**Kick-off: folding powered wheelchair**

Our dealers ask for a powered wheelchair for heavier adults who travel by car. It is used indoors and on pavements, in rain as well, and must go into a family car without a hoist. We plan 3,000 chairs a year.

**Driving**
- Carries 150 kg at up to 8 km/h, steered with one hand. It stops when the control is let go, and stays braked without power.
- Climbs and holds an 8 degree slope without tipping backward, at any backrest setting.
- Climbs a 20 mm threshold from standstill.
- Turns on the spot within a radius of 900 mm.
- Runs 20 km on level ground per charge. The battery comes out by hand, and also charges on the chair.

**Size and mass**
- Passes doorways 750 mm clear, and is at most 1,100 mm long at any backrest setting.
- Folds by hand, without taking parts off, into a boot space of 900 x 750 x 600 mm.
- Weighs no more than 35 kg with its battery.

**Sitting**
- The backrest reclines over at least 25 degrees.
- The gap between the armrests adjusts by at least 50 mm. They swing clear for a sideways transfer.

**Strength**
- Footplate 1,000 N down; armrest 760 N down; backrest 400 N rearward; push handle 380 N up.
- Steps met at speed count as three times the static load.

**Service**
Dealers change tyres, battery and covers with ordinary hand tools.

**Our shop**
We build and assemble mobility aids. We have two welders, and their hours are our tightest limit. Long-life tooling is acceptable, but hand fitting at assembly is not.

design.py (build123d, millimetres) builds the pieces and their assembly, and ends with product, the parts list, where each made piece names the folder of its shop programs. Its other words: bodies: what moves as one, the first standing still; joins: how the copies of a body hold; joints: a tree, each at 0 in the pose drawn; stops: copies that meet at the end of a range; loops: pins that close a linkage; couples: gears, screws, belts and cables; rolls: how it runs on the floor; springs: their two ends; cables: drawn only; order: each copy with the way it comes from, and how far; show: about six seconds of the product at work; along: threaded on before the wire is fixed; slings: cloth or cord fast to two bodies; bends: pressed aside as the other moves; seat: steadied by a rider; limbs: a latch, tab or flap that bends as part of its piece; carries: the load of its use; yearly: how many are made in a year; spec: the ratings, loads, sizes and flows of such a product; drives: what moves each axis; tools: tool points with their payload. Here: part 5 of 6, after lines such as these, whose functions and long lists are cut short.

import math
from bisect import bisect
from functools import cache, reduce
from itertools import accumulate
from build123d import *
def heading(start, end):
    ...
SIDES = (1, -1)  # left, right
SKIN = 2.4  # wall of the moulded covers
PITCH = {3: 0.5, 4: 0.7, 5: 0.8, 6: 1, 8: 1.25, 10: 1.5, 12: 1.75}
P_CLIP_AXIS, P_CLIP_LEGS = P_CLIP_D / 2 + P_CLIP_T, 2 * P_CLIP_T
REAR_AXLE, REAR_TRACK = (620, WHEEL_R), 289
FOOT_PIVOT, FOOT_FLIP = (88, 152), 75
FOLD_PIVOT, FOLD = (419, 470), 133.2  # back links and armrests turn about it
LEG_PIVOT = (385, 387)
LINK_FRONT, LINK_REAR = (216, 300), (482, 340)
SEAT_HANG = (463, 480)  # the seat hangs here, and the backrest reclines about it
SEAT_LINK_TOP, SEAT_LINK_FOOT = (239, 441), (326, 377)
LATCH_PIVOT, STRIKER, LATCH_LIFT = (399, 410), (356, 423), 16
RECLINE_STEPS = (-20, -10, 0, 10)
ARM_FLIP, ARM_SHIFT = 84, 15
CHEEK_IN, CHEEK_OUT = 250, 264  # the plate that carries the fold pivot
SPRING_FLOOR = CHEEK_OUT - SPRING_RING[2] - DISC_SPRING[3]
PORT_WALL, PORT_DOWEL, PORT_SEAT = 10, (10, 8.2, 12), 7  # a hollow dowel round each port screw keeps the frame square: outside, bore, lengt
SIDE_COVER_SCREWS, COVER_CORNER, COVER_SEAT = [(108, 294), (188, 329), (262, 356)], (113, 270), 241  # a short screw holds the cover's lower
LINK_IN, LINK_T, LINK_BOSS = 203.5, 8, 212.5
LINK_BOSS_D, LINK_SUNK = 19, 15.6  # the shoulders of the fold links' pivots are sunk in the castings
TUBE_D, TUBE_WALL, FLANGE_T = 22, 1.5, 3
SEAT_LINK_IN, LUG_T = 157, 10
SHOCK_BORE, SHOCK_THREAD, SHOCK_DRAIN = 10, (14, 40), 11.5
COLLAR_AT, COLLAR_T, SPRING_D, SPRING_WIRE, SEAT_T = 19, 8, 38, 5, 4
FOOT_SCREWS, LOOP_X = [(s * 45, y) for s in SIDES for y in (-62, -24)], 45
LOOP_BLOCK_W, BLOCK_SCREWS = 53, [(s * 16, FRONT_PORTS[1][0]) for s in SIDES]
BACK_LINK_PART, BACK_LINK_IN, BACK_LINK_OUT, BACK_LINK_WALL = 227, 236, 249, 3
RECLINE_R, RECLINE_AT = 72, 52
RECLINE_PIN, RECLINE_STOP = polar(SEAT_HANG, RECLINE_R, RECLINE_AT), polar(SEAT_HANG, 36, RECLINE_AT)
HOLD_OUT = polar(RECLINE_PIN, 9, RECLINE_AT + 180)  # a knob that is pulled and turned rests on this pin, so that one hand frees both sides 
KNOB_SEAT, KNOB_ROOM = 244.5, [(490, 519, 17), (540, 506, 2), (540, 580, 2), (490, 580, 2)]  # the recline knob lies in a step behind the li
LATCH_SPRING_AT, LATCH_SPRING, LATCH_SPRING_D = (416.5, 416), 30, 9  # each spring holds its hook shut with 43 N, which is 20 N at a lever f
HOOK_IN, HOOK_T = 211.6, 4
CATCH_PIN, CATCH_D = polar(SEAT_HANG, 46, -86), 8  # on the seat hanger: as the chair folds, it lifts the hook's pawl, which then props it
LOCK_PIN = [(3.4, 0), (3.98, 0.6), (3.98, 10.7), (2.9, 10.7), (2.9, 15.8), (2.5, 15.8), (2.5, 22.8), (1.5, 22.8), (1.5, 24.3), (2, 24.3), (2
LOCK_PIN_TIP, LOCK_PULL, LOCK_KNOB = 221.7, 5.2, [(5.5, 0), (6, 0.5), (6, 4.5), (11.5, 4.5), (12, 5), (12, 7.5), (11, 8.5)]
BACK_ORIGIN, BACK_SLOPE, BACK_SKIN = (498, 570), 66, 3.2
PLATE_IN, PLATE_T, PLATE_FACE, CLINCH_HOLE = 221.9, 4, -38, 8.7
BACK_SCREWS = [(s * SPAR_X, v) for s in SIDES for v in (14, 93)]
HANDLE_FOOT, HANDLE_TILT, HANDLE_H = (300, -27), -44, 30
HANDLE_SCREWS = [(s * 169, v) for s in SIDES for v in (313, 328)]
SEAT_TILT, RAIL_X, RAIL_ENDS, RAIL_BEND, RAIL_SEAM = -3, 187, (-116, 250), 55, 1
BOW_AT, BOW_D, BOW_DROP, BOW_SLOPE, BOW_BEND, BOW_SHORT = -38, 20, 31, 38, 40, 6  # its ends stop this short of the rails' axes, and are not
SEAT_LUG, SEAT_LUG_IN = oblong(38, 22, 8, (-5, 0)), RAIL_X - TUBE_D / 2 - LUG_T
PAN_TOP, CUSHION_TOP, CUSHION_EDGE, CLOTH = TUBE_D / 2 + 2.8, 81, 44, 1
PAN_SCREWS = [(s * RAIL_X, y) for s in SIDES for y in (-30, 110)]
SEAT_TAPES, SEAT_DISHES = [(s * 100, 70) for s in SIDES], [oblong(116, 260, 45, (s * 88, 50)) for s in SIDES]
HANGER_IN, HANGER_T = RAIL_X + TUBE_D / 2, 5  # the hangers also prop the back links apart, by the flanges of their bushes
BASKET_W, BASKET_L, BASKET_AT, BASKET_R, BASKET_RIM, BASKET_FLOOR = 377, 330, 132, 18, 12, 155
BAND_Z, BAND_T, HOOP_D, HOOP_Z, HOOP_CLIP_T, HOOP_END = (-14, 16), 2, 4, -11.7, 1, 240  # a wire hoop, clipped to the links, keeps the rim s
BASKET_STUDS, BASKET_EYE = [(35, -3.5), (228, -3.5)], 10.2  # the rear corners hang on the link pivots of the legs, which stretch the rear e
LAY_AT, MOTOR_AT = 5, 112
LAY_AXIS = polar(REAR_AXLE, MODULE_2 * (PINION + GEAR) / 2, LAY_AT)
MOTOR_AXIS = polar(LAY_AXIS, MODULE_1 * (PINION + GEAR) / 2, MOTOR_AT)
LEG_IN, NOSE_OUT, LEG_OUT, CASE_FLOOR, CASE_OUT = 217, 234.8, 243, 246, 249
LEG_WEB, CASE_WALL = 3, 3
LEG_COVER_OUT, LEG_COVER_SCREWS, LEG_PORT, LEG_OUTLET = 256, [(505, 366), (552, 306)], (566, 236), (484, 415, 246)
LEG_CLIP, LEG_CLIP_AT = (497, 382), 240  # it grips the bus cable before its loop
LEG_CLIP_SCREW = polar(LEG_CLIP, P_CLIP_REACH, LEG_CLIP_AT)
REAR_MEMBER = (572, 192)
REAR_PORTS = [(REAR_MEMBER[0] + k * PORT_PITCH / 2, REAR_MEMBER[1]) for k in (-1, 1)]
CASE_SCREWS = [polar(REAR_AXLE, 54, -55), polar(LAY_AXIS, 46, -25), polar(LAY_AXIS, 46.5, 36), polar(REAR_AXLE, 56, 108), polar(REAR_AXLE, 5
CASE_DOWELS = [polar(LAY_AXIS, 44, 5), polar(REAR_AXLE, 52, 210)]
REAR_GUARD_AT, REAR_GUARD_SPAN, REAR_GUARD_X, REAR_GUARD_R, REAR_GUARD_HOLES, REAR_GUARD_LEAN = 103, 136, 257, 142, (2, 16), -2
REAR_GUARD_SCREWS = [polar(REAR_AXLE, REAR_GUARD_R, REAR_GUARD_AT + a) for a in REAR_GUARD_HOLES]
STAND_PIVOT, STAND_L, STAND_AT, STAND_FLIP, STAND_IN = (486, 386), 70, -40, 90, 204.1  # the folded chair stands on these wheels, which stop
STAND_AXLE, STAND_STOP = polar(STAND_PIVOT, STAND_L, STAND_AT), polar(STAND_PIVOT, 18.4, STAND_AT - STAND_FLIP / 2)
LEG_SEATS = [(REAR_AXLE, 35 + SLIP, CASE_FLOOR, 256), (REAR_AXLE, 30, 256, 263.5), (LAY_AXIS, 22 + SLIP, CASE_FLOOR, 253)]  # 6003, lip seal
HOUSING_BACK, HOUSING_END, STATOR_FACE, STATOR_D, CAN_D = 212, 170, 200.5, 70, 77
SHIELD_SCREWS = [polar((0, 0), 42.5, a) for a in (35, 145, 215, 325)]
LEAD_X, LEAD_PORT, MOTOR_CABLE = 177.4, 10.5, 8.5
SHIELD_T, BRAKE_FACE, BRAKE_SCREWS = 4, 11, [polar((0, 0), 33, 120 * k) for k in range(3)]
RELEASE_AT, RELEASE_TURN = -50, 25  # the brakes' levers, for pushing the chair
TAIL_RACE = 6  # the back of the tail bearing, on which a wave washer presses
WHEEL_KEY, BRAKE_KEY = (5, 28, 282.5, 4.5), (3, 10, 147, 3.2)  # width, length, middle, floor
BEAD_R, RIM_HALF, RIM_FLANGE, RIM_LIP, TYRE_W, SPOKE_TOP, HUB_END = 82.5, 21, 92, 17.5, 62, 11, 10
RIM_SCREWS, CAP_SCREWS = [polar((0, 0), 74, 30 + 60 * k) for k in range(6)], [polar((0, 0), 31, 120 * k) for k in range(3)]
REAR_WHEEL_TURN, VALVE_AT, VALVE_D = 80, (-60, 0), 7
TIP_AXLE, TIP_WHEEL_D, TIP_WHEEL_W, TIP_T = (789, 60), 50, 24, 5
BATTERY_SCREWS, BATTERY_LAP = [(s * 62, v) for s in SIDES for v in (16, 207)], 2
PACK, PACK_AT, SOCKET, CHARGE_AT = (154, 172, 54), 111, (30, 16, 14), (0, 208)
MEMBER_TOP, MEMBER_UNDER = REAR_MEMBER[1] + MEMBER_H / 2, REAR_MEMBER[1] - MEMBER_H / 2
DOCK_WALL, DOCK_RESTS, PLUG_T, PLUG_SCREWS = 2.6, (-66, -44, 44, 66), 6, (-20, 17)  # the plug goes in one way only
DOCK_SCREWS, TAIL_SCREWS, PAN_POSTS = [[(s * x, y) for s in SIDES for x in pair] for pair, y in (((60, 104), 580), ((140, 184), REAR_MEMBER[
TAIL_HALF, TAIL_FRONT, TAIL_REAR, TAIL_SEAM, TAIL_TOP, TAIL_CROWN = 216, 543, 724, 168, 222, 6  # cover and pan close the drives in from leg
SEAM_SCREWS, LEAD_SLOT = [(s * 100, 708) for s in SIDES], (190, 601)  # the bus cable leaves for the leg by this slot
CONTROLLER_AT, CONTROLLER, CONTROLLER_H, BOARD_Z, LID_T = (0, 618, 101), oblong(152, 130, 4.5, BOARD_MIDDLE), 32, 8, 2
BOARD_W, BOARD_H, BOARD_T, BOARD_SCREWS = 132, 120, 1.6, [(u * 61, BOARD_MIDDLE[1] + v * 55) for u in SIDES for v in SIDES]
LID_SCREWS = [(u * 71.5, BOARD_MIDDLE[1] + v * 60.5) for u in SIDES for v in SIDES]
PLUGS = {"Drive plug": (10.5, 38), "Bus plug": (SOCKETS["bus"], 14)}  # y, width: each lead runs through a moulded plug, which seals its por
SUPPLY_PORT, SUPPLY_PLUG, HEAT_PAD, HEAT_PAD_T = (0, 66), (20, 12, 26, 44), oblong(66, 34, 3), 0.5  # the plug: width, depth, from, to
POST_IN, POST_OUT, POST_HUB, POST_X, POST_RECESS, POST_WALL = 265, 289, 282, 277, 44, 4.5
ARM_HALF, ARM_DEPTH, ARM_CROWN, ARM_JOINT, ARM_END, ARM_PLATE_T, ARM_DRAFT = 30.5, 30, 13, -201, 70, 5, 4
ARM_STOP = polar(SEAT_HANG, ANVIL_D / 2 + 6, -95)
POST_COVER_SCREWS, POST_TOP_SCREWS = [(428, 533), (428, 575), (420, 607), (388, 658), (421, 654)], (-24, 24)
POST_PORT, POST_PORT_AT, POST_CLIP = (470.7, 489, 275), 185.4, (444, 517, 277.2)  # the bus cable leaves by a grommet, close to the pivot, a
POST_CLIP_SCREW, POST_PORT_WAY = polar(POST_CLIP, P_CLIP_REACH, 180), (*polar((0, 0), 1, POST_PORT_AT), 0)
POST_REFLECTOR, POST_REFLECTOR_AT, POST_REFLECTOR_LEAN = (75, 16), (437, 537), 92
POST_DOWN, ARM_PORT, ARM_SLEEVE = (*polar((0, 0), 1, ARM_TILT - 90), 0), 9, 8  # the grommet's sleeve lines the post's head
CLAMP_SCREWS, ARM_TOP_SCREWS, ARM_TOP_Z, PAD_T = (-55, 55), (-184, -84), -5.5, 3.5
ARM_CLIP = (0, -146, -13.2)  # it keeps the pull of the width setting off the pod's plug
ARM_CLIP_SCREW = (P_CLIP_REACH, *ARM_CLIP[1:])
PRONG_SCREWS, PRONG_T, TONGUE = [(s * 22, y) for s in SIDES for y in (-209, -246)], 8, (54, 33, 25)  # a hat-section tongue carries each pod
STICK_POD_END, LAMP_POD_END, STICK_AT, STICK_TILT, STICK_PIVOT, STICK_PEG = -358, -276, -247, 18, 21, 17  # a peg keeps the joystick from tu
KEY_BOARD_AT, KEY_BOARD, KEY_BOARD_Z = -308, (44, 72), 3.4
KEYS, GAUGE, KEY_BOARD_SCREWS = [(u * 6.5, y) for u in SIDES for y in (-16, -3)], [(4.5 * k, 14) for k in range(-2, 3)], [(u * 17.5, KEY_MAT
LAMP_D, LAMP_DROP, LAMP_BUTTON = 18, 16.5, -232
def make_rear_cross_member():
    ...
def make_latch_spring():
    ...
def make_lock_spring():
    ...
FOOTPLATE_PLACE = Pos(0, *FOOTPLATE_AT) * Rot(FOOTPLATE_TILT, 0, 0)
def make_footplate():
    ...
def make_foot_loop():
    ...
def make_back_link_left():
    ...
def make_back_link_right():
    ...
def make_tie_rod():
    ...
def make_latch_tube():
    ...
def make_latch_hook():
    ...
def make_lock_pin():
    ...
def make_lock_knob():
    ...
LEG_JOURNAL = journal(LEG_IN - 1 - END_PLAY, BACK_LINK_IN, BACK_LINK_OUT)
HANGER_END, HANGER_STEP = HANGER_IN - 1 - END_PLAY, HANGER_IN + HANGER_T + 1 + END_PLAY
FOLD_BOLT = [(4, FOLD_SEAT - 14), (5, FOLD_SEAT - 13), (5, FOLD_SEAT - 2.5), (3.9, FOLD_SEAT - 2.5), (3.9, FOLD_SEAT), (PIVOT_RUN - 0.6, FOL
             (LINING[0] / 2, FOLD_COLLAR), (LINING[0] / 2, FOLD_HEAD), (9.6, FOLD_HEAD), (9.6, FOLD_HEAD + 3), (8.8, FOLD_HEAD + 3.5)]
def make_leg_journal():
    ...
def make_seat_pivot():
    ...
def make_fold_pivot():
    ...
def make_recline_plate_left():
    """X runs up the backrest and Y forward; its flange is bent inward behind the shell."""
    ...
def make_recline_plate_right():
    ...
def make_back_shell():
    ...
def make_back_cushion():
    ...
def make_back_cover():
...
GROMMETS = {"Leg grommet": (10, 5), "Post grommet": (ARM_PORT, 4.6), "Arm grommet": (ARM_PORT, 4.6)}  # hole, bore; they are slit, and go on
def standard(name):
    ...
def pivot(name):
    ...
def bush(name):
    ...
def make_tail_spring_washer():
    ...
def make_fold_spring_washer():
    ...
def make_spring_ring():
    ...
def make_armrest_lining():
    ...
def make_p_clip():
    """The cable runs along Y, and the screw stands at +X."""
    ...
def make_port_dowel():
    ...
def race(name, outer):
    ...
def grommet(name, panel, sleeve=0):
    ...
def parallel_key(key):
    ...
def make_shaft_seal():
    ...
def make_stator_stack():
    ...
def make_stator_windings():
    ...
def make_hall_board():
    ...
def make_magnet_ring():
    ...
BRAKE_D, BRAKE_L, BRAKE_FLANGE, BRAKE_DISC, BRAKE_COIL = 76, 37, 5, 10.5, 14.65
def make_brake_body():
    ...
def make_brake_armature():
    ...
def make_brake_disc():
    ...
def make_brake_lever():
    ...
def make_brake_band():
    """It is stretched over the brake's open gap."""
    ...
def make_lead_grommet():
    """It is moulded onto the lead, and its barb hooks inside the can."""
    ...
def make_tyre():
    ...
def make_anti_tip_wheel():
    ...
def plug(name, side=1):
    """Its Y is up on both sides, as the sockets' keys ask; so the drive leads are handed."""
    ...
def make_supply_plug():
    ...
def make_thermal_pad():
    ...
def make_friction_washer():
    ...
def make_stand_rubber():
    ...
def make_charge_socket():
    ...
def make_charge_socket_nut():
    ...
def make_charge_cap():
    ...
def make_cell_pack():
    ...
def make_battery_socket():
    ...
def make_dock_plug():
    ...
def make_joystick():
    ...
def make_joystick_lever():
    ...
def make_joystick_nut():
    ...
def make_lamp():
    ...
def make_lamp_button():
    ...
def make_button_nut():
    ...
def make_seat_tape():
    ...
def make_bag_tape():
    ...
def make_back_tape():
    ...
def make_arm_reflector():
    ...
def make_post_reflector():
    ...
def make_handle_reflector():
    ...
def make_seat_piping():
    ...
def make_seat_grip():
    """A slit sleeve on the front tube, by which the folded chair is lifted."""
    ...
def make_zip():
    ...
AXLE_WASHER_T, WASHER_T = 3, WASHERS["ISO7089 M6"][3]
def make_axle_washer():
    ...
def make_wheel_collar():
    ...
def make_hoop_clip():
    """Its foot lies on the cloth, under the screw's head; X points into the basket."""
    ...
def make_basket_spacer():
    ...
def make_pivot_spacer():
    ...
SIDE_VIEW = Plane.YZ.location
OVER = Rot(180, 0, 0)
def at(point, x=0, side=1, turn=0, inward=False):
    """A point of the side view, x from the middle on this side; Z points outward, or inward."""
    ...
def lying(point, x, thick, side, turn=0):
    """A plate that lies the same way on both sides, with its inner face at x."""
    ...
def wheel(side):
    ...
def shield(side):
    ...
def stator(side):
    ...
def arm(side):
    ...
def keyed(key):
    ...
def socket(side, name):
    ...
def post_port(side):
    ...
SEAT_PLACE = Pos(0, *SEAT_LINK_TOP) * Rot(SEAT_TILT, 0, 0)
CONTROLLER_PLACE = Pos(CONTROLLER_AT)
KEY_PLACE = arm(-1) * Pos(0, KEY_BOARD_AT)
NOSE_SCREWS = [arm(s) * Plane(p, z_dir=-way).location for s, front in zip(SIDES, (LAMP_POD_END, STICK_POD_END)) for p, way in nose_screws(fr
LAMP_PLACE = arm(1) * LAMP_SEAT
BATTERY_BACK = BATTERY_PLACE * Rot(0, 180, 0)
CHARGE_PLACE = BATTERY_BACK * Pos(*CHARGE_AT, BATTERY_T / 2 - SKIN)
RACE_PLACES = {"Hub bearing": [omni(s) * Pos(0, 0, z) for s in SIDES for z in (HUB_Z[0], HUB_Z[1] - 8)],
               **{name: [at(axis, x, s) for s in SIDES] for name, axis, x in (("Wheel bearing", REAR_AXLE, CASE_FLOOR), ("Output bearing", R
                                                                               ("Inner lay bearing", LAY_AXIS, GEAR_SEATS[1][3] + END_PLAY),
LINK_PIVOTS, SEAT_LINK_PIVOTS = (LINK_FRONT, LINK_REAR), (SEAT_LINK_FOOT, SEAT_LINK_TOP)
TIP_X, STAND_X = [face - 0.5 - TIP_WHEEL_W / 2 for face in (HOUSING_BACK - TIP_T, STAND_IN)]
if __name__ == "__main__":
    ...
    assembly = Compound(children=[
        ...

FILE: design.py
        at(FOOT_PIVOT, -50) * standard("Footplate pin"),  # Footplate pin-1
        *[at(FOOT_PIVOT, LOOP_BLOCK_W / 2, s) * make_friction_washer() for s in SIDES],  # Friction washer
        make_foot_loop(),  # Foot loop-1
        FOOTPLATE_PLACE * make_footplate(),  # Footplate-1
        *[FOOTPLATE_PLACE * Pos(*p) * standard("Footplate screw") for p in FOOT_SCREWS],  # Footplate screw
        at(FOLD_PIVOT) * make_back_link_left(),  # Back link left-1
        at(FOLD_PIVOT) * make_back_link_right(),  # Back link right-1
        *[at(FOLD_PIVOT, 0, s) * make_fold_pivot() for s in SIDES],  # Fold pivot
        *[at(FOLD_PIVOT, SPRING_FLOOR, s) * make_fold_spring_washer() for s in SIDES],  # Fold spring washer
        *[at(FOLD_PIVOT, CHEEK_OUT, s, inward=True) * make_spring_ring() for s in SIDES],  # Spring ring
        at(LATCH_PIVOT) * make_tie_rod(),  # Tie rod-1
        *[at(LATCH_PIVOT, BACK_LINK_OUT, s) * standard("Tie rod screw") for s in SIDES],  # Tie rod screw
        at(LATCH_PIVOT) * make_latch_tube(),  # Latch tube-1
        *[lying(LATCH_PIVOT, HOOK_IN, HOOK_T, s) * make_latch_hook() for s in SIDES],  # Latch hook
        *[Pos(s * (HOOK_IN + HOOK_T / 2), *LATCH_SPRING_AT) * make_latch_spring() for s in SIDES],  # Latch spring
        *[at(RECLINE_PIN, LOCK_PIN_TIP, s) * make_lock_pin() for s in SIDES],  # Lock pin
        *[at(RECLINE_PIN, LOCK_PIN_TIP + LOCK_PIN[2][1], s) * make_lock_spring() for s in SIDES],  # Lock spring
        *[at(RECLINE_PIN, KNOB_SEAT, s, RECLINE_AT) * make_lock_knob() for s in SIDES],  # Lock knob
        *[at(HOLD_OUT, KNOB_SEAT - 6.5, s) * standard("Hold-out pin") for s in SIDES],  # Hold-out pin
        *[at(RECLINE_STOP, PLATE_IN, s) * standard("Recline stop") for s in SIDES],  # Recline stop
        *[at(SEAT_HANG, 0, s) * make_seat_pivot() for s in SIDES],  # Seat pivot
        *[at(SEAT_HANG, HANGER_END, s, inward=True) * standard("Seat pivot washer") for s in SIDES],  # Seat pivot washer
        *[at(SEAT_HANG, HANGER_END - WASHER_T, s, inward=True) * standard("Seat pivot screw") for s in SIDES],  # Seat pivot screw
        at(BACK_ORIGIN, PLATE_IN, turn=BACK_SLOPE) * make_recline_plate_left(),  # Recline plate left-1
        at(BACK_ORIGIN, -PLATE_IN, turn=BACK_SLOPE) * make_recline_plate_right(),  # Recline plate right-1
        *[at(SEAT_HANG, PLATE_IN + PLATE_T, s) * bush("Recline bush") for s in SIDES],  # Recline bush
        *[BACK_PLACE * Pos(*p, PLATE_FACE - PLATE_T) * OVER * standard("Backrest nut") for p in BACK_SCREWS],  # Backrest nut
        BACK_PLACE * make_back_shell(),  # Back shell-1
        *[BACK_PLACE * Pos(*p, PLATE_FACE + 4) * standard("Backrest washer") for p in BACK_SCREWS],  # Backrest washer
        *[BACK_PLACE * Pos(*p, PLATE_FACE + 4 + WASHER_T) * standard("Backrest screw") for p in BACK_SCREWS],  # Backrest screw
        BACK_PLACE * make_back_tape(),  # Back tape-1
        BACK_PLACE * make_back_cushion(),  # Back cushion-1
        BACK_PLACE * make_back_cover(),  # Back cover-1
        BACK_PLACE * HANDLE_PLACE * make_handle(),  # Handle-1
        BACK_PLACE * HANDLE_PLACE * make_handle_reflector(),  # Handle reflector-1
        *[BACK_PLACE * Pos(*p, HANDLE_FOOT[1] + 4) * standard("Handle screw") for p in HANDLE_SCREWS],  # Handle screw
        *[BACK_PLACE * Pos(*p, HANDLE_FOOT[1] - HANDLE_WALL) * OVER * standard("Handle nut") for p in HANDLE_SCREWS],  # Handle nut
        BACK_PLACE * make_bag_tape(),  # Bag tape-1
        BAG_PLACE * make_bag(),  # Bag-1
        BAG_PLACE * Rot(0, 180, 0) * make_bag_lid(),  # Bag lid-1
        BAG_PLACE * make_zip(),  # Zip-1
        SEAT_PLACE * make_seat_loop(),  # Seat loop-1
        SEAT_PLACE * Pos(0, RAIL_ENDS[1] - TUBE_D / 2, RAIL_DROP) * Rot(90, 0, 0) * make_seat_splice(),  # Seat splice-1
        SEAT_PLACE * Pos(0, RAIL_ENDS[0]) * make_seat_grip(),  # Seat grip-1
        SEAT_PLACE * Pos(0, BOW_AT) * make_seat_bow(),  # Seat bow-1
        *[lying(SEAT_LINK_TOP, SEAT_LUG_IN, LUG_T, s, SEAT_TILT) * make_seat_lug() for s in SIDES],  # Seat lug
        *[lying(SEAT_HANG, HANGER_IN, HANGER_T, s) * make_seat_hanger() for s in SIDES],  # Seat hanger
        *[at(CATCH_PIN, HANGER_IN, s) * make_catch_pin() for s in SIDES],  # Catch pin
        *[at(SEAT_HANG, HANGER_IN + HANGER_T, s) * bush("Hanger bush") for s in SIDES],  # Hanger bush
        SEAT_PLACE * make_seat_pan(),  # Seat pan-1
        *[SEAT_PLACE * Pos(*p, PAN_TOP) * standard("Seat pan screw") for p in PAN_SCREWS],  # Seat pan screw
        *[SEAT_PLACE * Pos(*p) * make_seat_tape() for p in SEAT_TAPES],  # Seat tape
        SEAT_PLACE * make_seat_cushion(),  # Seat cushion-1
        SEAT_PLACE * make_seat_cover(),  # Seat cover-1
        SEAT_PLACE * make_seat_piping(),  # Seat piping-1
        *[lying(SEAT_LINK_FOOT, SEAT_LINK_IN, LINK_T, s, heading(*SEAT_LINK_PIVOTS)) * make_seat_link() for s in SIDES],  # Seat link
        *[at(p, SEAT_LINK_IN + LINK_T, s) * bush("Seat link bush") for s in SIDES for p in SEAT_LINK_PIVOTS],  # Seat link bush
        *[at(SEAT_LINK_FOOT, SEAT_LUG_IN, s, inward=True) * pivot("Lower seat link pivot") for s in SIDES],  # Lower seat link pivot
        *[at(SEAT_LINK_TOP, SEAT_LUG_IN, s, inward=True) * pivot("Upper seat link pivot") for s in SIDES],  # Upper seat link pivot
        *[lying(LINK_FRONT, LINK_IN, LINK_T, s, LINK_SLOPE) * make_fold_link() for s in SIDES],  # Fold link
        *[at(p, LINK_IN + LINK_T, s) * bush("Fold link bush") for s in SIDES for p in LINK_PIVOTS],  # Fold link bush
        *[at(LINK_FRONT, LINK_BOSS + LINK_SUNK, s, inward=True) * pivot("Front link pivot") for s in SIDES],  # Front link pivot
        *[at(LINK_REAR, LINK_BOSS + LINK_SUNK, s, inward=True) * pivot("Rear link pivot") for s in SIDES],  # Rear link pivot
        BASKET_PLACE * make_basket_band(),  # Basket band-1
        BASKET_PLACE * make_basket(),  # Basket-1
        BASKET_PLACE * Pos(0, 0, HOOP_Z) * make_basket_hoop(),  # Basket hoop-1
        *[BASKET_PLACE * at(p, BASKET_W / 2, s) * make_basket_spacer() for s in SIDES for p in BASKET_STUDS],  # Basket spacer
        *[BASKET_PLACE * Pos(s * (BASKET_W / 2 - BAND_T - CLOTH), *p) * Rot(0, 0, 90 + 90 * s) * make_hoop_clip() for s in SIDES for p in BASKET_STUDS],  # Hoop clip
        *[BASKET_PLACE * at(p, BASKET_W / 2 - BAND_T - CLOTH - HOOP_CLIP_T, s, inward=True) * standard("Basket screw") for s in SIDES for p in BASKET_STUDS],  # Basket screw
        *[at(LINK_REAR, BASKET_W / 2, s) * make_pivot_spacer() for s in SIDES],  # Pivot spacer
        *[at(LINK_REAR, BASKET_W / 2 - BAND_T - CLOTH, s, inward=True) * standard("Basket washer") for s in SIDES],  # Basket washer
        at(REAR_AXLE) * make_rear_leg_left(),  # Rear leg left-1
        at(REAR_AXLE) * make_rear_leg_right(),  # Rear leg right-1
        *[at(LEG_PIVOT, 0, s) * make_leg_journal() for s in SIDES],  # Leg journal
        *[at(LEG_PIVOT, LEG_JOURNAL[0][1], s, inward=True) * standard("Leg washer") for s in SIDES],  # Leg washer
        *[at(LEG_PIVOT, LEG_JOURNAL[0][1] - WASHERS["ISO7089 M10"][3], s, inward=True) * standard("Leg pivot") for s in SIDES],  # Leg pivot
        *[at(LEG_PIVOT, x, s, inward=x == LEG_IN) * bush("Leg bush") for s in SIDES for x in (LEG_IN, NOSE_OUT)],  # Leg bush
        *[at(LEG_PORT, LEG_IN, s, inward=True) * grommet("Leg grommet", LEG_WEB) for s in SIDES],  # Leg grommet
        *[at(LEG_CLIP, LEG_OUT, s, LEG_CLIP_AT) * make_p_clip() for s in SIDES],  # Leg clip
        *[at(LEG_CLIP_SCREW, LEG_OUT + P_CLIP_LEGS, s) * standard("Leg clip screw") for s in SIDES],  # Leg clip screw
        at(REAR_MEMBER) * make_rear_cross_member(),  # Rear cross member-1
        *[at(p, LEG_IN, s) * make_port_dowel() for s in SIDES for p in REAR_PORTS],  # Rear port dowel
        *[at(p, LEG_IN + PORT_WALL, s) * standard("Rear port screw") for s in SIDES for p in REAR_PORTS],  # Rear port screw
        at(LINK_REAR) * make_leg_cover_left(),  # Leg cover left-1
        at(LINK_REAR) * make_leg_cover_right(),  # Leg cover right-1
        *[at(p, COVER_SEAT - 3, s, inward=True) * standard("Leg cover screw") for s in SIDES for p in LEG_COVER_SCREWS],  # Leg cover screw
        at(REAR_AXLE, REAR_GUARD_X, turn=REAR_GUARD_AT) * GUARD_TURN.inverse() * make_rear_mudguard_left(),  # Rear mudguard left-1
        at(REAR_AXLE, -REAR_GUARD_X, turn=REAR_GUARD_AT) * GUARD_TURN * make_rear_mudguard_right(),  # Rear mudguard right-1
        *[at(p, REAR_GUARD_X + SKIN, s) * standard("Rear mudguard screw") for s in SIDES for p in REAR_GUARD_SCREWS],  # Rear mudguard screw
        at(REAR_AXLE) * make_motor_housing_left(),  # Motor housing left-1
        at(REAR_AXLE) * make_motor_housing_right(),  # Motor housing right-1
        *[at(p, HOUSING_BACK, s, inward=True) * standard("Case screw") for s in SIDES for p in CASE_SCREWS[2:]],  # Case screw
        *[at(p, HOUSING_BACK, s) * standard("Case dowel") for s in SIDES for p in CASE_DOWELS],  # Case dowel
        *[place * race("Wheel bearing", False) for place in RACE_PLACES["Wheel bearing"]],  # Wheel bearing inner ring
        *[place * race("Wheel bearing", True) for place in RACE_PLACES["Wheel bearing"]],  # Wheel bearing outer ring
        *[place * race("Output bearing", False) for place in RACE_PLACES["Output bearing"]],  # Output bearing inner ring
        *[place * race("Output bearing", True) for place in RACE_PLACES["Output bearing"]],  # Output bearing outer ring
        *[place * race("Outer lay bearing", False) for place in RACE_PLACES["Outer lay bearing"]],  # Outer lay bearing inner ring
        *[place * race("Outer lay bearing", True) for place in RACE_PLACES["Outer lay bearing"]],  # Outer lay bearing outer ring
        *[place * race("Inner lay bearing", False) for place in RACE_PLACES["Inner lay bearing"]],  # Inner lay bearing inner ring
        *[place * race("Inner lay bearing", True) for place in RACE_PLACES["Inner lay bearing"]],  # Inner lay bearing outer ring
        *[place * race("Pinion bearing", False) for place in RACE_PLACES["Pinion bearing"]],  # Pinion bearing inner ring
        *[place * race("Pinion bearing", True) for place in RACE_PLACES["Pinion bearing"]],  # Pinion bearing outer ring
        *[place * race("Tail bearing", False) for place in RACE_PLACES["Tail bearing"]],  # Tail bearing inner ring
        *[place * race("Tail bearing", True) for place in RACE_PLACES["Tail bearing"]],  # Tail bearing outer ring
        *[at(REAR_AXLE, LEG_SEATS[1][3], s, inward=True) * make_shaft_seal() for s in SIDES],  # Shaft seal
        *[at(REAR_AXLE, 0, s, REAR_WHEEL_TURN) * make_output_shaft() for s in SIDES],  # Output shaft
        *[at(REAR_AXLE, 0, s, LAY_AT) * make_output_wheel() for s in SIDES],  # Output wheel
        *[at(LAY_AXIS, 0, s, LAY_AT) * make_layshaft() for s in SIDES],  # Layshaft
        *[at(LAY_AXIS, 0, s, MOTOR_AT) * make_first_wheel() for s in SIDES],  # First wheel
        *[at(MOTOR_AXIS, 0, s, MOTOR_AT) * make_rotor_shaft() for s in SIDES],  # Rotor shaft
        *[at(MOTOR_AXIS, 0, s) * make_rotor_hub() for s in SIDES],  # Rotor hub
        *[stator(s) * make_magnet_ring() for s in SIDES],  # Magnet ring
        *[stator(s) * make_stator_stack() for s in SIDES],  # Stator stack
        *[stator(s) * make_stator_windings() for s in SIDES],  # Stator windings
        *[stator(s) * make_hall_board() for s in SIDES],  # Hall board
        *[shield(s) * make_end_shield() for s in SIDES],  # End shield
        *[shield(s) * Pos(0, 0, TAIL_RACE) * make_tail_spring_washer() for s in SIDES],  # Tail spring washer
        *[shield(s) * Pos(*p, SHIELD_T) * standard("Shield screw") for s in SIDES for p in SHIELD_SCREWS],  # Shield screw
        *[shield(s) * Pos(0, 0, BRAKE_FACE) * make_brake_body() for s in SIDES],  # Brake body
        *[shield(s) * Pos(0, 0, BRAKE_FACE) * make_brake_armature() for s in SIDES],  # Brake armature
        *[shield(s) * Pos(0, 0, BRAKE_FACE) * make_brake_band() for s in SIDES],  # Brake band
        *[at(MOTOR_AXIS, HOUSING_END - BRAKE_FACE, s, MOTOR_AT, inward=True) * make_brake_disc() for s in SIDES],  # Brake disc
        *[at(MOTOR_AXIS, HOUSING_END - BRAKE_FACE, s, RELEASE_AT, inward=True) * make_brake_lever() for s in SIDES],  # Brake lever
        *[Pos(s * LEAD_X, MOTOR_AXIS[0], MOTOR_AXIS[1] - CAN_D / 2) * OVER * make_lead_grommet() for s in SIDES],  # Lead grommet
        *[at(MOTOR_AXIS, 0, s, MOTOR_AT) * keyed(BRAKE_KEY) * parallel_key(BRAKE_KEY) for s in SIDES],  # Brake key
        *[shield(s) * Pos(*p, BRAKE_FACE + BRAKE_L) * standard("Brake screw") for s in SIDES for p in BRAKE_SCREWS],  # Brake screw
        *[at(REAR_AXLE, 0, s, REAR_WHEEL_TURN) * keyed(WHEEL_KEY) * parallel_key(WHEEL_KEY) for s in SIDES],  # Wheel key
        *[wheel(s) * Pos(0, 0, -RIM_HALF) * make_wheel_collar() for s in SIDES],  # Wheel collar
        *[wheel(s) * make_rim() for s in SIDES],  # Rim
        *[wheel(s) * OVER * make_rim_ring() for s in SIDES],  # Rim ring
        *[wheel(s) * make_tyre() for s in SIDES],  # Tyre
        *[wheel(s) * OVER * Pos(*p, RIM_WEB) * standard("Rim screw") for s in SIDES for p in RIM_SCREWS],  # Rim screw
        *[wheel(s) * Pos(0, 0, HUB_END) * make_axle_washer() for s in SIDES],  # Axle washer
        *[wheel(s) * Pos(0, 0, HUB_END + AXLE_WASHER_T) * standard("Axle nut") for s in SIDES],  # Axle nut
        *[wheel(s) * make_hub_cap() for s in SIDES],  # Hub cap
        *[wheel(s) * Pos(*p, SPOKE_TOP + 2.5) * standard("Hub cap screw") for s in SIDES for p in CAP_SCREWS],  # Hub cap screw
        *[lying(TIP_AXLE, HOUSING_BACK - TIP_T, TIP_T, s) * make_anti_tip_arm() for s in SIDES],  # Anti-tip arm
        *[at(p, HOUSING_BACK - TIP_T, s, inward=True) * standard("Anti-tip screw") for s in SIDES for p in CASE_SCREWS[:2]],  # Anti-tip screw
        *[at(TIP_AXLE, HOUSING_BACK - TIP_T, s, inward=True) * pivot("Anti-tip axle") for s in SIDES],  # Anti-tip axle
        *[at(TIP_AXLE, HOUSING_BACK, s) * standard("Anti-tip nut") for s in SIDES],  # Anti-tip nut
        *[at(TIP_AXLE, TIP_X, s) * make_anti_tip_wheel() for s in SIDES],  # Anti-tip wheel
        *[lying(STAND_PIVOT, STAND_IN, TIP_T, s, STAND_AT) * make_stand_arm() for s in SIDES],  # Stand arm
        *[at(STAND_PIVOT, LINK_BOSS, s, inward=True) * make_stand_rubber() for s in SIDES],  # Stand rubber
        *[at(STAND_PIVOT, STAND_IN, s, inward=True) * standard("Stand washer") for s in SIDES],  # Stand washer
        *[at(STAND_PIVOT, LINK_BOSS, s, inward=True) * pivot("Stand pivot") for s in SIDES],  # Stand pivot
        *[at(STAND_STOP, STAND_IN, s) * standard("Stand stop") for s in SIDES],  # Stand stop
        *[at(STAND_AXLE, STAND_IN, s, inward=True) * pivot("Stand axle") for s in SIDES],  # Stand axle
        *[at(STAND_AXLE, STAND_IN + TIP_T, s) * standard("Stand nut") for s in SIDES],  # Stand nut
        *[at(STAND_AXLE, STAND_X, s) * make_anti_tip_wheel() for s in SIDES],  # Stand wheel
        Pos(0, REAR_MEMBER[0]) * make_controller_pan(),  # Controller pan-1
        *[Pos(*p, MEMBER_UNDER - 3) * OVER * standard("Pan screw") for p in PAN_POSTS],  # Pan screw
        *[Pos(*p, TAIL_SEAM - 3) * OVER * standard("Seam screw") for p in SEAM_SCREWS],  # Seam screw
        CONTROLLER_PLACE * make_controller_case(),  # Controller case-1
        *[CONTROLLER_PLACE * Pos(*p, -SKIN) * OVER * standard("Controller screw") for p in LID_SCREWS],  # Controller screw
        CONTROLLER_PLACE * Pos(0, 0, BOARD_Z) * make_thermal_pad(),  # Thermal pad-1
        CONTROLLER_PLACE * Pos(0, 0, BOARD_Z) * make_controller_board(),  # Controller board-1
        *[CONTROLLER_PLACE * Pos(*p, BOARD_Z + BOARD_T) * standard("Board screw") for p in BOARD_SCREWS],  # Board screw
        CONTROLLER_PLACE * Pos(0, 0, CONTROLLER_H) * make_controller_lid(),  # Controller lid-1
        *[CONTROLLER_PLACE * Pos(*p, CONTROLLER_H + LID_T) * standard("Lid screw") for p in LID_SCREWS],  # Lid screw
        socket(1, "Drive plug") * plug("Drive plug"),  # Drive plug left-1
        socket(-1, "Drive plug") * plug("Drive plug", -1),  # Drive plug right-1
        *[socket(s, "Bus plug") * plug("Bus plug") for s in SIDES],  # Bus plug
        CONTROLLER_PLACE * Pos(*SUPPLY_PORT) * make_supply_plug(),  # Supply plug-1
        DOCK_PLACE * make_dock(),  # Dock-1

        *[Pos(*p, DOCK_RIM) * standard("Dock screw") for p in DOCK_SCREWS],  # Dock screw
        DOCK_PLACE * make_dock_plug(),  # Dock plug-1
        *[DOCK_PLACE * Pos(x, 0, -PLUG_T - DOCK_WALL) * OVER * standard("Plug screw") for x in PLUG_SCREWS],  # Plug screw
        Pos(0, REAR_MEMBER[0]) * make_rear_cover(),  # Rear cover-1
        *[Pos(*p, MEMBER_TOP + 3) * standard("Rear cover screw") for p in TAIL_SCREWS],  # Rear cover screw
        BATTERY_PLACE * make_battery_front(),  # Battery front-1
        BATTERY_BACK * make_battery_back(),  # Battery back-1
        CHARGE_PLACE * make_charge_socket(),  # Charge socket-1
        CHARGE_PLACE * make_charge_socket_nut(),  # Charge socket nut-1
        CHARGE_PLACE * make_charge_cap(),  # Charge cap-1
        BATTERY_PLACE * Pos(0, PACK_AT) * make_cell_pack(),  # Cell pack-1
        BATTERY_PLACE * make_battery_socket(),  # Battery socket-1
        *[BATTERY_PLACE * Pos(*p, 3) * standard("Battery screw") for p in BATTERY_SCREWS],  # Battery screw
        SIDE_VIEW * POST_FRAME.inverse() * make_post_left(),  # Post left-1
        SIDE_VIEW * POST_FRAME.inverse() * make_post_right(),  # Post right-1
        *[at(FOLD_PIVOT, x, s, inward=x == POST_IN) * bush("Post bush") for s in SIDES for x in (POST_IN, POST_HUB)],  # Post bush
        *[at(ARM_STOP, POST_IN - 27, s) * standard("Armrest stop") for s in SIDES],  # Armrest stop
        *[at(FOLD_PIVOT, POST_HUB, s) * make_armrest_lining() for s in SIDES],  # Armrest lining
        *[post_port(s) * grommet("Post grommet", POST_WALL + 0.8) for s in SIDES],  # Post grommet
        *[at(POST_CLIP[:2], POST_CLIP[2], s, 180, inward=True) * make_p_clip() for s in SIDES],  # Post clip
        *[at(POST_CLIP_SCREW, POST_CLIP[2] - P_CLIP_LEGS, s, inward=True) * standard("Post clip screw") for s in SIDES],  # Post clip screw
        *[at(POST_REFLECTOR_AT, POST_OUT, s, POST_REFLECTOR_LEAN) * make_post_reflector() for s in SIDES],  # Post reflector
        *[at(FOLD_PIVOT, POST_OUT, s) * make_pivot_cap() for s in SIDES],  # Pivot cap
        at(FOLD_PIVOT) * make_post_cover_left(),  # Post cover left-1
        at(FOLD_PIVOT) * make_post_cover_right(),  # Post cover right-1
        *[at(p, POST_IN - 1.8, s, inward=True) * standard("Post cover screw") for s in SIDES for p in POST_COVER_SCREWS],  # Post cover screw
        *[arm(s) * Pos(0, 0, -ARM_DEPTH - ARM_PLATE_T) * Rot(0, 0, 90 - 90 * s) * make_arm_plate() for s in SIDES],  # Arm plate
        *[arm(s) * Pos(s * PLATE_OFFSET, u, -ARM_DEPTH) * standard("Arm plate screw") for s in SIDES for u in POST_TOP_SCREWS],  # Arm plate screw
        *[arm(s) * Pos(s * PLATE_OFFSET, 0, -ARM_DEPTH) * grommet("Arm grommet", ARM_PLATE_T, ARM_SLEEVE) for s in SIDES],  # Arm grommet
        *[arm(s) * Pos(0, y, -ARM_DEPTH - ARM_PLATE_T) * OVER * standard("Clamp washer") for s in SIDES for y in CLAMP_SCREWS],  # Clamp washer
        *[arm(s) * Pos(0, y, -ARM_DEPTH - ARM_PLATE_T - WASHER_T) * OVER * standard("Clamp screw") for s in SIDES for y in CLAMP_SCREWS],  # Clamp screw
        *[arm(s) * make_arm_beam() for s in SIDES],  # Arm beam
        *[arm(s) * Pos(ARM_CLIP) * make_p_clip() for s in SIDES],  # Arm clip
        *[arm(s) * Pos(ARM_CLIP_SCREW) * Pos(0, 0, P_CLIP_LEGS) * standard("Arm clip screw") for s in SIDES],  # Arm clip screw
        *[arm(s) * make_arm_top() for s in SIDES],  # Arm top
        *[arm(s) * make_arm_pad() for s in SIDES],  # Arm pad
        *[arm(s) * make_arm_reflector() for s in SIDES],  # Arm reflector
        *[arm(s) * Plane(p, z_dir=-Vector(way)).location * standard("Arm top screw") for s in SIDES for p, way in TAB_SCREWS],  # Arm top screw
        *[arm(s) * Plane(p, z_dir=-Vector(way)).location * Pos(0, 0, -BEAM_WALL - 2 * TAB_GAP) * standard("Arm top insert") for s in SIDES for p, way in TAB_SCREWS],  # Arm top insert
        arm(-1) * make_stick_pod_base(),  # Stick pod base-1
        arm(-1) * make_stick_pod_top(),  # Stick pod top-1
        *[arm(-1) * Pos(*p, -PRONG_T - 3) * OVER * standard("Stick pod screw") for p in PRONG_SCREWS],  # Stick pod screw
        *[place * standard("Pod nose screw") for place in NOSE_SCREWS],  # Pod nose screw
        *[place * Pos(0, 0, -SKIN - TAB_GAP) * standard("Pod insert") for place in NOSE_SCREWS],  # Pod insert
        arm(-1) * Pos(0, STICK_AT) * make_joystick(),  # Joystick-1
        arm(-1) * Pos(0, STICK_AT) * make_joystick_lever(),  # Joystick lever-1
        arm(-1) * Pos(0, STICK_AT) * make_joystick_nut(),  # Joystick nut-1
        KEY_PLACE * make_keypad(),  # Keypad-1
        KEY_PLACE * Pos(0, 0, KEY_BOARD_Z) * make_key_board(),  # Key board-1
        *[KEY_PLACE * Pos(*p, KEY_BOARD_Z) * OVER * standard("Key board screw") for p in KEY_BOARD_SCREWS],  # Key board screw
        arm(1) * make_lamp_pod_base(),  # Lamp pod base-1
        arm(1) * make_lamp_pod_top(),  # Lamp pod top-1
        *[arm(1) * Pos(*p, -PRONG_T - 3) * OVER * standard("Lamp pod screw") for p in PRONG_SCREWS],  # Lamp pod screw
        LAMP_PLACE * make_lamp(),  # Lamp-1
        arm(1) * Pos(0, LAMP_BUTTON) * make_lamp_button(),  # Lamp button-1
        arm(1) * Pos(0, LAMP_BUTTON) * make_button_nut(),  # Button nut-1
    ])


# ---------------------------------------------------------------- what each piece is
CAST, STEEL, ALLOY = "aluminium A380", "mild steel S235", "aluminium 6061-T6"
COAT, BLACK_COAT, DARK, BLACK, WHITE, CLOTH_GREY = "#3c3d3f paint", "#222325 paint", "#38393b plastic", "#232426 plastic", "#f2f2f0 plastic", "#343537 fabric"
MADE = {
    (CAST, COAT): ["Side frame left", "Side frame right", "Swing arm left", "Swing arm right", "Omni hub", "Foot loop", "Back link left", "Back link right", "Rear leg left", "Rear leg right",
                   "Motor housing left", "Motor housing right", "Rim", "Rim ring", "Post left", "Post right", "Arm beam", "Preload collar"],
    (CAST, "aluminium"): ["End shield", "Controller case"],
    ("aluminium 6063-T6", COAT): ["Front cross member", "Rear cross member", "Hinge block"],
    (ALLOY, COAT): ["Fold link", "Seat link", "Arm plate", "Lock knob", "Stand arm"], (ALLOY, "aluminium"): ["Rotor hub", "Axle spacer"], ("aluminium 5052-H32", "aluminium"): ["Controller lid"],
    (STEEL, BLACK_COAT): ["Tube flange", "Seat splice", "Latch tube", "Seat bow"], (STEEL, "zinc steel"): ["Basket hoop"],
    ("structural steel S355", BLACK_COAT): ["Cross tube", "Tube lug", "Seat loop", "Seat lug", "Seat hanger", "Catch pin", "Latch hook", "Recline plate left", "Recline plate right", "Anti-tip arm"],
    (STEEL, "blackened steel"): ["Tie rod"], ("steel C45", "blackened steel"): ["Shock body", "Journal", "Leg journal", "Seat pivot"], ("alloy steel 42CrMo4", "blackened steel"): ["Fold pivot", "Front axle"],
    ("alloy steel 42CrMo4", "steel"): ["Output shaft", "Layshaft", "Rotor shaft"], ("case-hardening steel 16MnCr5", "steel"): ["First wheel", "Output wheel"],
    ("sintered steel", "black zinc steel"): ["Roller bracket"], ("steel C45", "zinc steel"): ["Lock pin"],
    ("spring steel", "#d0181c paint"): ["Shock spring"], ("stainless steel 304", "steel"): ["Latch spring", "Lock spring", "Shock rod"],
    ("ASA", WHITE): ["Side cover left", "Side cover right", "Leg cover left", "Leg cover right", "Hub cap", "Side liner left", "Side liner right"],
    ("ASA", DARK): ["Wheel cover", "Rear cover", "Controller pan", "Post cover left", "Post cover right", "Arm top"], ("rubber EPDM", "#38393b rubber"): ["Pivot cap"],
    ("PP", DARK): ["Front mudguard left", "Front mudguard right", "Rear mudguard left", "Rear mudguard right"],
    ("PC-ABS", DARK): ["Stick pod base", "Stick pod top", "Lamp pod base", "Lamp pod top"], ("PC-ABS V0", DARK): ["Battery front", "Battery back", "Dock"],
    ("PA6-GF30", DARK): ["Footplate", "Handle", "Spring seat", "Large core", "Small core", "Seat pan"], ("PA6-GF30", BLACK): ["Back shell"],
    ("TPU", "#242527 rubber"): ["Large tread", "Small tread"], ("TPE", "#8a5228 plastic"): ["Arm pad"], ("silicone", "#77797c rubber"): ["Keypad"],
    ("foam", CLOTH_GREY): ["Back cushion", "Seat cushion"], ("fabric", CLOTH_GREY): ["Seat cover", "Back cover", "Bag", "Bag lid"], ("fabric", "#7a4418 fabric"): ["Basket band"], ("fabric", "smoked clear"): ["Basket"],
    ("FR4", "green"): ["Controller board", "Key board"]}
MOTOR, BRAKE = "frameless torque motor 70 x 18, bore 40, 1.25 N m, Hall sensors, 24 V winding", "spring-applied brake 2 N m, 24 V, bore 10, 76 x 37, flange, with release lever and switch"
CHARGE = "GX aviation connector, 12 mm panel socket, 3 pins, 125 V, 5 A"
STICK = "Hall joystick, two axes, each with two opposed outputs, self-centring, 5 V, IP65, with boot, panel gasket, knob and locating peg, M26 x 1"


def unit(name, material, finish, grams, *threads):
    return {"bought": name, "material": material, "finish": finish, "grams": grams, **({"threads": list(threads)} if threads else {})}


def thread(male, d, pitch, low, high, x=0):
    return {"male": male, "d": d, "pitch": pitch, "from": [x, 0, low], "to": [x, 0, high]}


PIECES = {name: {"folder": name.lower().replace(" ", "_").replace("-", "_"), "material": material, "finish": finish} for (material, finish), names in MADE.items() for name in names}
PIECES |= {name: {"bought": size, "finish": "blackened steel"} for name, size in STANDARD.items()}
PIECES |= {name: {"bought": f"hardened dowel pin {size[8:].replace('x', ' m6 x ')}, steel, ISO 8734", "material": "bearing steel 100Cr6", "finish": "ground steel"} for name, size in STANDARD.items() if size.startswith("ISO8734")}
PIECES |= {name: {"bought": f"large washer {size[8:]}, {WASHERS[size][0]} x {WASHERS[size][3]}, ISO 7093, steel", "material": STEEL, "finish": "blackened steel"} for name, size in STANDARD.items() if size.startswith("ISO7093")}
PIECES |= {name: {"bought": f"shoulder screw {d} x {length}, M{size[0]}, ISO 7379, 12.9", "material": "alloy steel 42CrMo4", "finish": "blackened steel", "threads": [thread(True, size[0], PITCH[size[0]], -size[3], -size[1])]}
           for name, (d, length) in PIVOTS.items() for size in [SHOULDERS[d]]}
PIECES |= {name: PIECES[name] | {"bought": f"low-head shoulder screw 10 x {PIVOTS[name][1]}, M8, head 16 x {high}, 12.9"} for name, high in LOW_HEADS.items()}
PIECES |= {name: {"bought": f"hardened dowel pin {STANDARD[name][8:].replace('x', ' m6 x ')}, stainless C1, ISO 8734", "material": "stainless steel 420", "finish": "ground steel"} for name in ("Large roller pin", "Small roller pin")}
PIECES |= {name: {"bought": f"flanged composite bush {d} x {d + 2} x {length}, flange {flange}, bronze-backed", "material": "phosphor bronze strip with PTFE lining", "finish": "bronze"} for name, (d, length, flange) in ROLLER_BUSHES.items()}
PIECES |= {name: {"bought": f"flanged composite bush {d} x {d + 2} x {length}, flange {flange}", "material": "mild steel strip with sintered bronze and PTFE lining", "finish": "tin-plated steel"}
           for name, (d, length, flange) in STEEL_BUSHES.items()}
PIECES |= {f"{name} {part} ring": {"bought": f"BEARING {size}"} for name, size in RACES.items() for part in ("inner", "outer")}
PIECES |= {name: {"bought": f"plain bush {d} x {d + 2} x {length}, plastic", "material": "acetal (POM)", "finish": "dark grey plastic"} for name, (d, length) in SLEEVES.items()}
PIECES |= {name: unit(f"slit rubber grommet for a {size} mm hole, {size} x {bore}", "rubber", "black rubber", 0.5) for name, (size, bore) in GROMMETS.items()}
PIECES |= {
    "Shaft seal": unit("rotary shaft seal 17 x 30 x 7, type A, nbr", "rubber", "black rubber", 7.4),
    "Stator stack": unit(MOTOR, "laminated silicon steel", "steel", 160.6), "Stator windings": unit(MOTOR, "copper, potted", "copper", 110),
    "Hall board": unit(MOTOR, "glass-epoxy board", "green", 3), "Magnet ring": unit(MOTOR, "steel ring with neodymium magnets", "nickel", 112.5),
    "Brake body": unit(BRAKE, STEEL, "blackened steel", 638), "Brake armature": unit(BRAKE, STEEL, "nitrided grey steel", 126), "Brake disc": unit(BRAKE, "steel hub, aluminium disc with linings", "black linings", 53),
    "Brake lever": unit(BRAKE, STEEL, "blackened steel", 38), "Lead grommet": unit("moulded-on strain relief of the motor lead, snap-in, for a 10.5 mm hole, 13.5 x 10", "rubber", "black rubber", 0.6),
    "Brake band": unit("rubber sealing band for a 76 mm brake", "rubber NBR", "black rubber", 9), "Bump stop": unit("rubber bump stop 20 x 34, for an 8 mm rod", "rubber NBR", "black rubber", 10),
    "Fold spring washer": unit("disc spring DIN 2093 B 31.5, 31.5 x 16.3 x 1.25, 1910 N, zinc flake", "spring steel", "zinc steel", 5.6),
    "Spring ring": unit("support ring DIN 988 15 x 21 x 1.5, hardened, zinc flake", "spring steel", "zinc steel", 2), "Armrest lining": unit("friction lining ring 38 x 26 x 1.5, organic, 0.4 on steel", "friction lining", "black linings", 1.7),
    **{f"{name} clip": unit("nylon P-clip 4 mm, 10 wide, M4, black", "PA6", BLACK, 0.5) for name in ("Leg", "Post", "Arm")},
    "Post reflector": unit("self-adhesive reflector, yellow, flexible, 75 x 16", "PC", "#d8e020 plastic", 1.2),
    "Tail spring washer": unit("wave spring for bearing 6000 that clings in its bore, 26 x 21.4 x 0.3, 40 N", "spring steel", "bright steel", 0.4) | {"flexible": True},
    **{name: unit("hollow dowel 10 x 8.2 x 12, steel", "steel C45", "bright steel", 2.4) for name in ("Front port dowel", "Rear port dowel")},
    "Wheel collar": unit("hardened washer 22 x 15 x 3, 45 HRC", "steel C45", "blackened steel", 4.8),
    "Wheel key": unit("parallel key DIN6885 A 5 x 5 x 28, steel C45", "steel C45", "bright steel", 5.3), "Brake key": unit("parallel key DIN6885 A 3 x 3 x 10, steel C45", "steel C45", "bright steel", 0.7),
    "Tyre": unit("pneumatic tyre 10 x 2.50 with inner tube and bent valve, 254 x 62, 110 kg", "rubber", "#242527 rubber", 640),
    **{name: unit("polyurethane wheel 50 x 24, plain bore 8", "PA6", DARK, 42) for name in ("Anti-tip wheel", "Stand wheel")},
    "Arm grommet": unit("slit sleeved rubber grommet for a 9 mm hole, 9 x 4.6, sleeve 12 x 8", "rubber", "black rubber", 1.4),
    **{f"Drive plug {hand}": unit(f"moulded plug of the {hand} drive lead, MR30 with a Micro-Fit 10-way to its rear, with sealing boot", "rubber", "black rubber", 16) for hand in ("left", "right")},
    "Bus plug": unit("moulded plug of the bus lead, Micro-Fit 6-way, with sealing boot", "rubber", "black rubber", 6), "Supply plug": unit("moulded plug of the supply lead, XT60, with sealing boot", "rubber", "black rubber", 8),
    "Charge cap": unit("rubber dust cap for a GX12 socket", "rubber", "black rubber", 0.7),
    "Stand rubber": unit("rubber washer 16 x 8.2 x 4, NBR, 80 Shore A", "rubber NBR", "black rubber", 0.7),
    "Charge socket": unit(CHARGE, "zinc", "nickel", 6.1, thread(True, 12, 1, 0, 9.5)), "Charge socket nut": unit(CHARGE, "brass C360", "nickel", 1, thread(False, 12, 1, 2, 4)),
    "Thermal pad": unit("thermal gap pad 66 x 34 x 0.5, 3 W/mK, self-adhesive", "silicone", "grey rubber", 3),
    "Friction washer": unit("rubber washer 20 x 10.2 x 2, NBR, 80 Shore A", "rubber NBR", "black rubber", 0.6),
    "Cell pack": unit("lithium-ion pack 7S4P, 25.2 V 20 Ah, with protection board, thermistor and 40 A fuse", "lithium-ion cells in shrink sleeve", "blue plastic", 2800),
    "Battery socket": unit("battery blade socket, 4 poles, 50 A", "PA6-GF30", BLACK, 14),
    "Dock plug": unit("battery blade plug, 4 poles, 50 A", "PA6-GF30", BLACK, 12, *[thread(False, 3, 0.5, -PLUG_T, -1.5, x) for x in PLUG_SCREWS]),
    "Joystick": unit(STICK, "PA6-GF30", BLACK, 45, thread(True, 26, 1, 2, ARM_CROWN)), "Joystick lever": unit(STICK, "PA6-GF30", BLACK, 14),
    "Joystick nut": unit("ring nut M26 x 1", "PA6-GF30", BLACK, 2, thread(False, 26, 1, POD_CEILING - 4, POD_CEILING)),
    "Lamp": unit("LED lamp 12 V 2 W, 18 mm, snap-in", "PC", "white plastic", 8),
    "Lamp button": unit("latching push switch 24 V 2 A, M16 x 1", "PA6", BLACK, 9, thread(True, 16, 1, 2, ARM_CROWN)),
    "Button nut": unit("panel nut M16 x 1", "brass C360", "nickel", 2, thread(False, 16, 1, POD_CEILING - 3, POD_CEILING)),
    "Seat tape": unit("hook-and-loop tape 50 x 300, both halves, self-adhesive", "fabric", "black fabric", 9), **{name: unit("hook-and-loop tape 100 x 220, both halves, self-adhesive", "fabric", "black fabric", 13) for name in ("Bag tape", "Back tape")},
    "Axle washer": unit("hardened washer 25 x 10.5 x 3, 45 HRC", "steel C45", "blackened steel", 9.5), "Block sleeve": unit("round spacer M6 x 9.5, bore 6.2, outside 12, aluminium", ALLOY, "aluminium", 2.1),
    "Arm reflector": unit("self-adhesive reflector, red, flexible, 50 x 20", "PC", "#b01418 plastic", 1), "Handle reflector": unit("self-adhesive reflector strip, red, flexible, 256 x 14", "PC", "#b01418 plastic", 4),
    "Seat piping": unit("covered piping cord, 3 mm, 1500 long", "fabric", CLOTH_GREY, 6), "Seat grip": unit("slit foam grip for 22 mm tube, 240 long, self-adhesive", "foam", "#232426 rubber", 6),
    "Hoop clip": unit("single-sided fixing clip for 4 mm, 12 wide, hole 4.5, steel", STEEL, "blackened steel", 1.8),
    "Zip": unit("coil zip with slider, size 5, 1150 long", "fabric", "black fabric", 22), "Basket spacer": unit("round spacer M4 x 15, bore 4.3, outside 8, nylon", "PA6", BLACK, 0.6),
    "Pivot spacer": unit("round spacer M10 x 15, bore 10.2, outside 16, nylon", "PA6", BLACK, 2)}
PIECES["Shock body"]["threads"] = [thread(True, 16, 1.5, *SHOCK_THREAD)]
PIECES["Preload collar"]["threads"] = [thread(False, 16, 1.5, 0, COLLAR_T + 3)]
PIECES["Lock pin"]["threads"] = [thread(True, 4, PITCH[4], LOCK_PIN[-3][1], LOCK_PIN[-1][1])]
PIECES["Fold pivot"]["threads"] = [thread(True, 10, PITCH[10], FOLD_BOLT[2][1], FOLD_BOLT[0][1])]
PIECES["Lock knob"]["threads"] = [thread(False, 4, PITCH[4], 0, LOCK_KNOB[-1][1])]

# ---------------------------------------------------------------- what moves, and how it goes together
HAND = {1: "left", -1: "right"}
X = [1, 0, 0]


def all_of(name, count=1):
    return [f"{name}-{k + 1}" for k in range(count)]


def of(side, *names):
    """The copies on one side; (name, count) where it has several."""
    found = []
    for name, count in [(n, 1) if isinstance(n, str) else n for n in names]:
        found += all_of(name, 2 * count)[count * (side < 0):][:count] if name in PIECES else [f"{name} {HAND[side]}-1"]
    return found


def both(*names):
    return [copy for s in SIDES for copy in of(s, *names)]


def only(*names):
    return [copy for n in names for copy in (all_of(n) if isinstance(n, str) else all_of(*n))]


def spot(place, *point):
    return [round(v, 4) for v in (place * Pos(*point)).position]


def way(place, *direction):
    return [round(v, 6) for v in (place * Pos(*direction)).position - place.position]


def hinge(name, on, moves, point, x=0, **more):
    return {"name": name, "type": "hinge", "on": on, "moves": moves, "at": [x, *point], "axis": X, **more}


def put(copies, direction=None, travel=60, **more):
    return {"put": [copies] if isinstance(copies, str) else copies, **({"from": list(direction), "travel": travel} if direction else {}), **more}


def group(name, steps, direction=None, travel=60, **more):
    return [{"group": name, "steps": steps}, put("@" + name, direction, travel, **more)]


def rings(side, name):
    return of(side, name + " inner ring", name + " outer ring")


BODIES, JOINTS, JOINS, STOPS, LOOPS, COUPLES, COILS = {"frame": only("Side frame left")}, [], [], [], [], [], []
BODIES["footplate"] = only("Foot loop", "Footplate", ("Footplate screw", 4))
BODIES["back links"] = only("Tie rod") + both("Back link", "Fold pivot", "Leg journal", "Leg pivot", "Leg washer", "Seat pivot", "Seat pivot washer", "Seat pivot screw", "Tie rod screw", "Recline stop",
                                              "Hold-out pin", "Latch spring", "Lock spring")
BODIES["latch"] = only("Latch tube") + both("Latch hook")
BODIES["backrest"] = only("Back shell", "Back tape", "Back cushion", "Back cover", "Handle", "Handle reflector", ("Backrest nut", 4), ("Backrest washer", 4), ("Backrest screw", 4), ("Handle screw", 4), ("Handle nut", 4), "Bag tape", "Bag", "Bag lid", "Zip") + both("Recline plate", "Recline bush")
BODIES["seat"] = only("Seat loop", "Seat splice", "Seat grip", "Seat bow", "Seat pan", ("Seat pan screw", 4), "Seat cushion", "Seat cover", "Seat piping") + both("Seat lug", "Seat hanger", "Catch pin", "Hanger bush", "Seat tape", "Upper seat link pivot")
BODIES["rear frame"] = both("Rear leg", ("Leg bush", 2), ("Rear port dowel", 2), ("Rear port screw", 2), "Leg cover", ("Leg cover screw", 2), "Rear mudguard", ("Rear mudguard screw", 2), "Motor housing", ("Case screw", 4), ("Case dowel", 2),
                            *[name + " outer ring" for name in list(RACES)[1:]], "Shaft seal", "Stator stack", "Stator windings", "Hall board", "End shield", ("Shield screw", 4), "Brake body", "Brake armature",
                            "Tail spring washer", "Brake band", ("Brake screw", 3), "Anti-tip arm", ("Anti-tip screw", 2), "Anti-tip axle", "Anti-tip nut", "Rear link pivot", "Pivot spacer", "Basket washer", *PLUGS, "Leg grommet", "Leg clip", "Leg clip screw", "Lead grommet",
                            "Stand pivot", "Stand washer", "Stand rubber", "Stand stop")
BODIES["rear frame"] += only("Rear cross member", "Controller pan", "Controller case", "Thermal pad", "Controller board", "Controller lid", "Supply plug", "Dock", "Dock plug", ("Plug screw", 2), "Rear cover", "Battery front", "Battery back",
                             "Cell pack", "Battery socket", "Charge socket", "Charge socket nut", "Charge cap", ("Seam screw", 2), *[(n + " screw", 4) for n in ("Pan", "Controller", "Board", "Lid", "Dock", "Rear cover", "Battery")])
SACK = only("Basket band", "Basket")  # cloth: it collapses between seat and drives when the chair is folded
BODIES["stick"] = only("Joystick lever")
PODS = {1: only("Lamp pod base", "Lamp pod top", ("Lamp pod screw", 4), "Lamp", "Lamp button", "Button nut"),
        -1: only("Stick pod base", "Stick pod top", ("Stick pod screw", 4), "Joystick", "Joystick nut", "Keypad", "Key board", ("Key board screw", 4))}
FOLDING = {"latch": LATCH_LIFT, "left armrest": -ARM_FLIP, "right armrest": -ARM_FLIP}
JOINTS += [hinge("footplate", "frame", "footplate", FOOT_PIVOT, range=[-FOOT_FLIP, 0], holds_by=["Friction washer-1", "Foot loop-1"]),
           hinge("fold", "frame", "back links", FOLD_PIVOT, range=[0, FOLD], after=FOLDING, holds_by=["Latch hook-1", "Striker-1"]),
           hinge("latch", "back links", "latch", LATCH_PIVOT, range=[0, LATCH_LIFT]),
           hinge("recline", "back links", "backrest", SEAT_HANG, range=[RECLINE_STEPS[0], RECLINE_STEPS[-1]], after={"left lock": LOCK_PULL, "right lock": LOCK_PULL}, holds_by=["Lock pin-1", "Recline plate left-1"]),
           hinge("seat", "back links", "seat", SEAT_HANG), hinge("rear legs", "back links", "rear frame", LEG_PIVOT)]
STOPS += [{"joint": "fold", "at": 0, "between": ["Back link left-1", "Side frame left-1"]}, {"joint": "fold", "at": FOLD, "between": ["Fold link-1", "Rear cross member-1"]},
          {"joint": "latch", "at": LATCH_LIFT, "between": ["Latch hook-1", "Leg washer-1"]}, {"joint": "footplate", "at": 0, "between": ["Foot loop-1", "Front cross member-1"]}, {"joint": "footplate", "at": -FOOT_FLIP, "between": ["Foot loop-1", "Hinge block-1"]},
          *[{"joint": "recline", "at": RECLINE_STEPS[k], "between": ["Recline plate left-1", "Recline stop-1"]} for k in (0, -1)]]
JOINS += [["Footplate pin-1", "Hinge block-1", "press"], ["Back tape-1", "Back shell-1", "glue"], ["Bag tape-1", "Back shell-1", "glue"], ["Zip-1", "Bag-1", "sew"], ["Zip-1", "Bag lid-1", "sew"],
          ["Basket-1", "Basket band-1", "sew"], *[[clip, "Basket hoop-1", "clamp"] for clip in all_of("Hoop clip", 4)], ["Battery front-1", "Battery back-1", "glue"], ["Battery back-1", "Dock-1", "snap"], ["Charge cap-1", "Charge socket-1", "press"],
          ["Lamp-1", "Lamp pod base-1", "snap"],
          ["Thermal pad-1", "Controller case-1", "glue"], ["Supply plug-1", "Controller lid-1", "press"]]
JOINS += [["Seat cover-1", "Seat cushion-1", "glue"], ["Seat piping-1", "Seat cover-1", "sew"], ["Back cover-1", "Back cushion-1", "glue"], ["Handle reflector-1", "Handle-1", "glue"], ["Seat grip-1", "Seat loop-1", "glue"],
          ["Seat splice-1", "Seat loop-1", "weld"], ["Seat bow-1", "Seat loop-1", "weld"]]  # both covers are bonded to their foam, which keeps them down in its hollows
JOINS += [["Back cushion-1", "Back tape-1", "glue"], ["Bag-1", "Bag tape-1", "sew"], *[[tape, "Seat cushion-1", "glue"] for tape in both("Seat tape")]]  # each tape is both halves, hook and loop, which part by hand
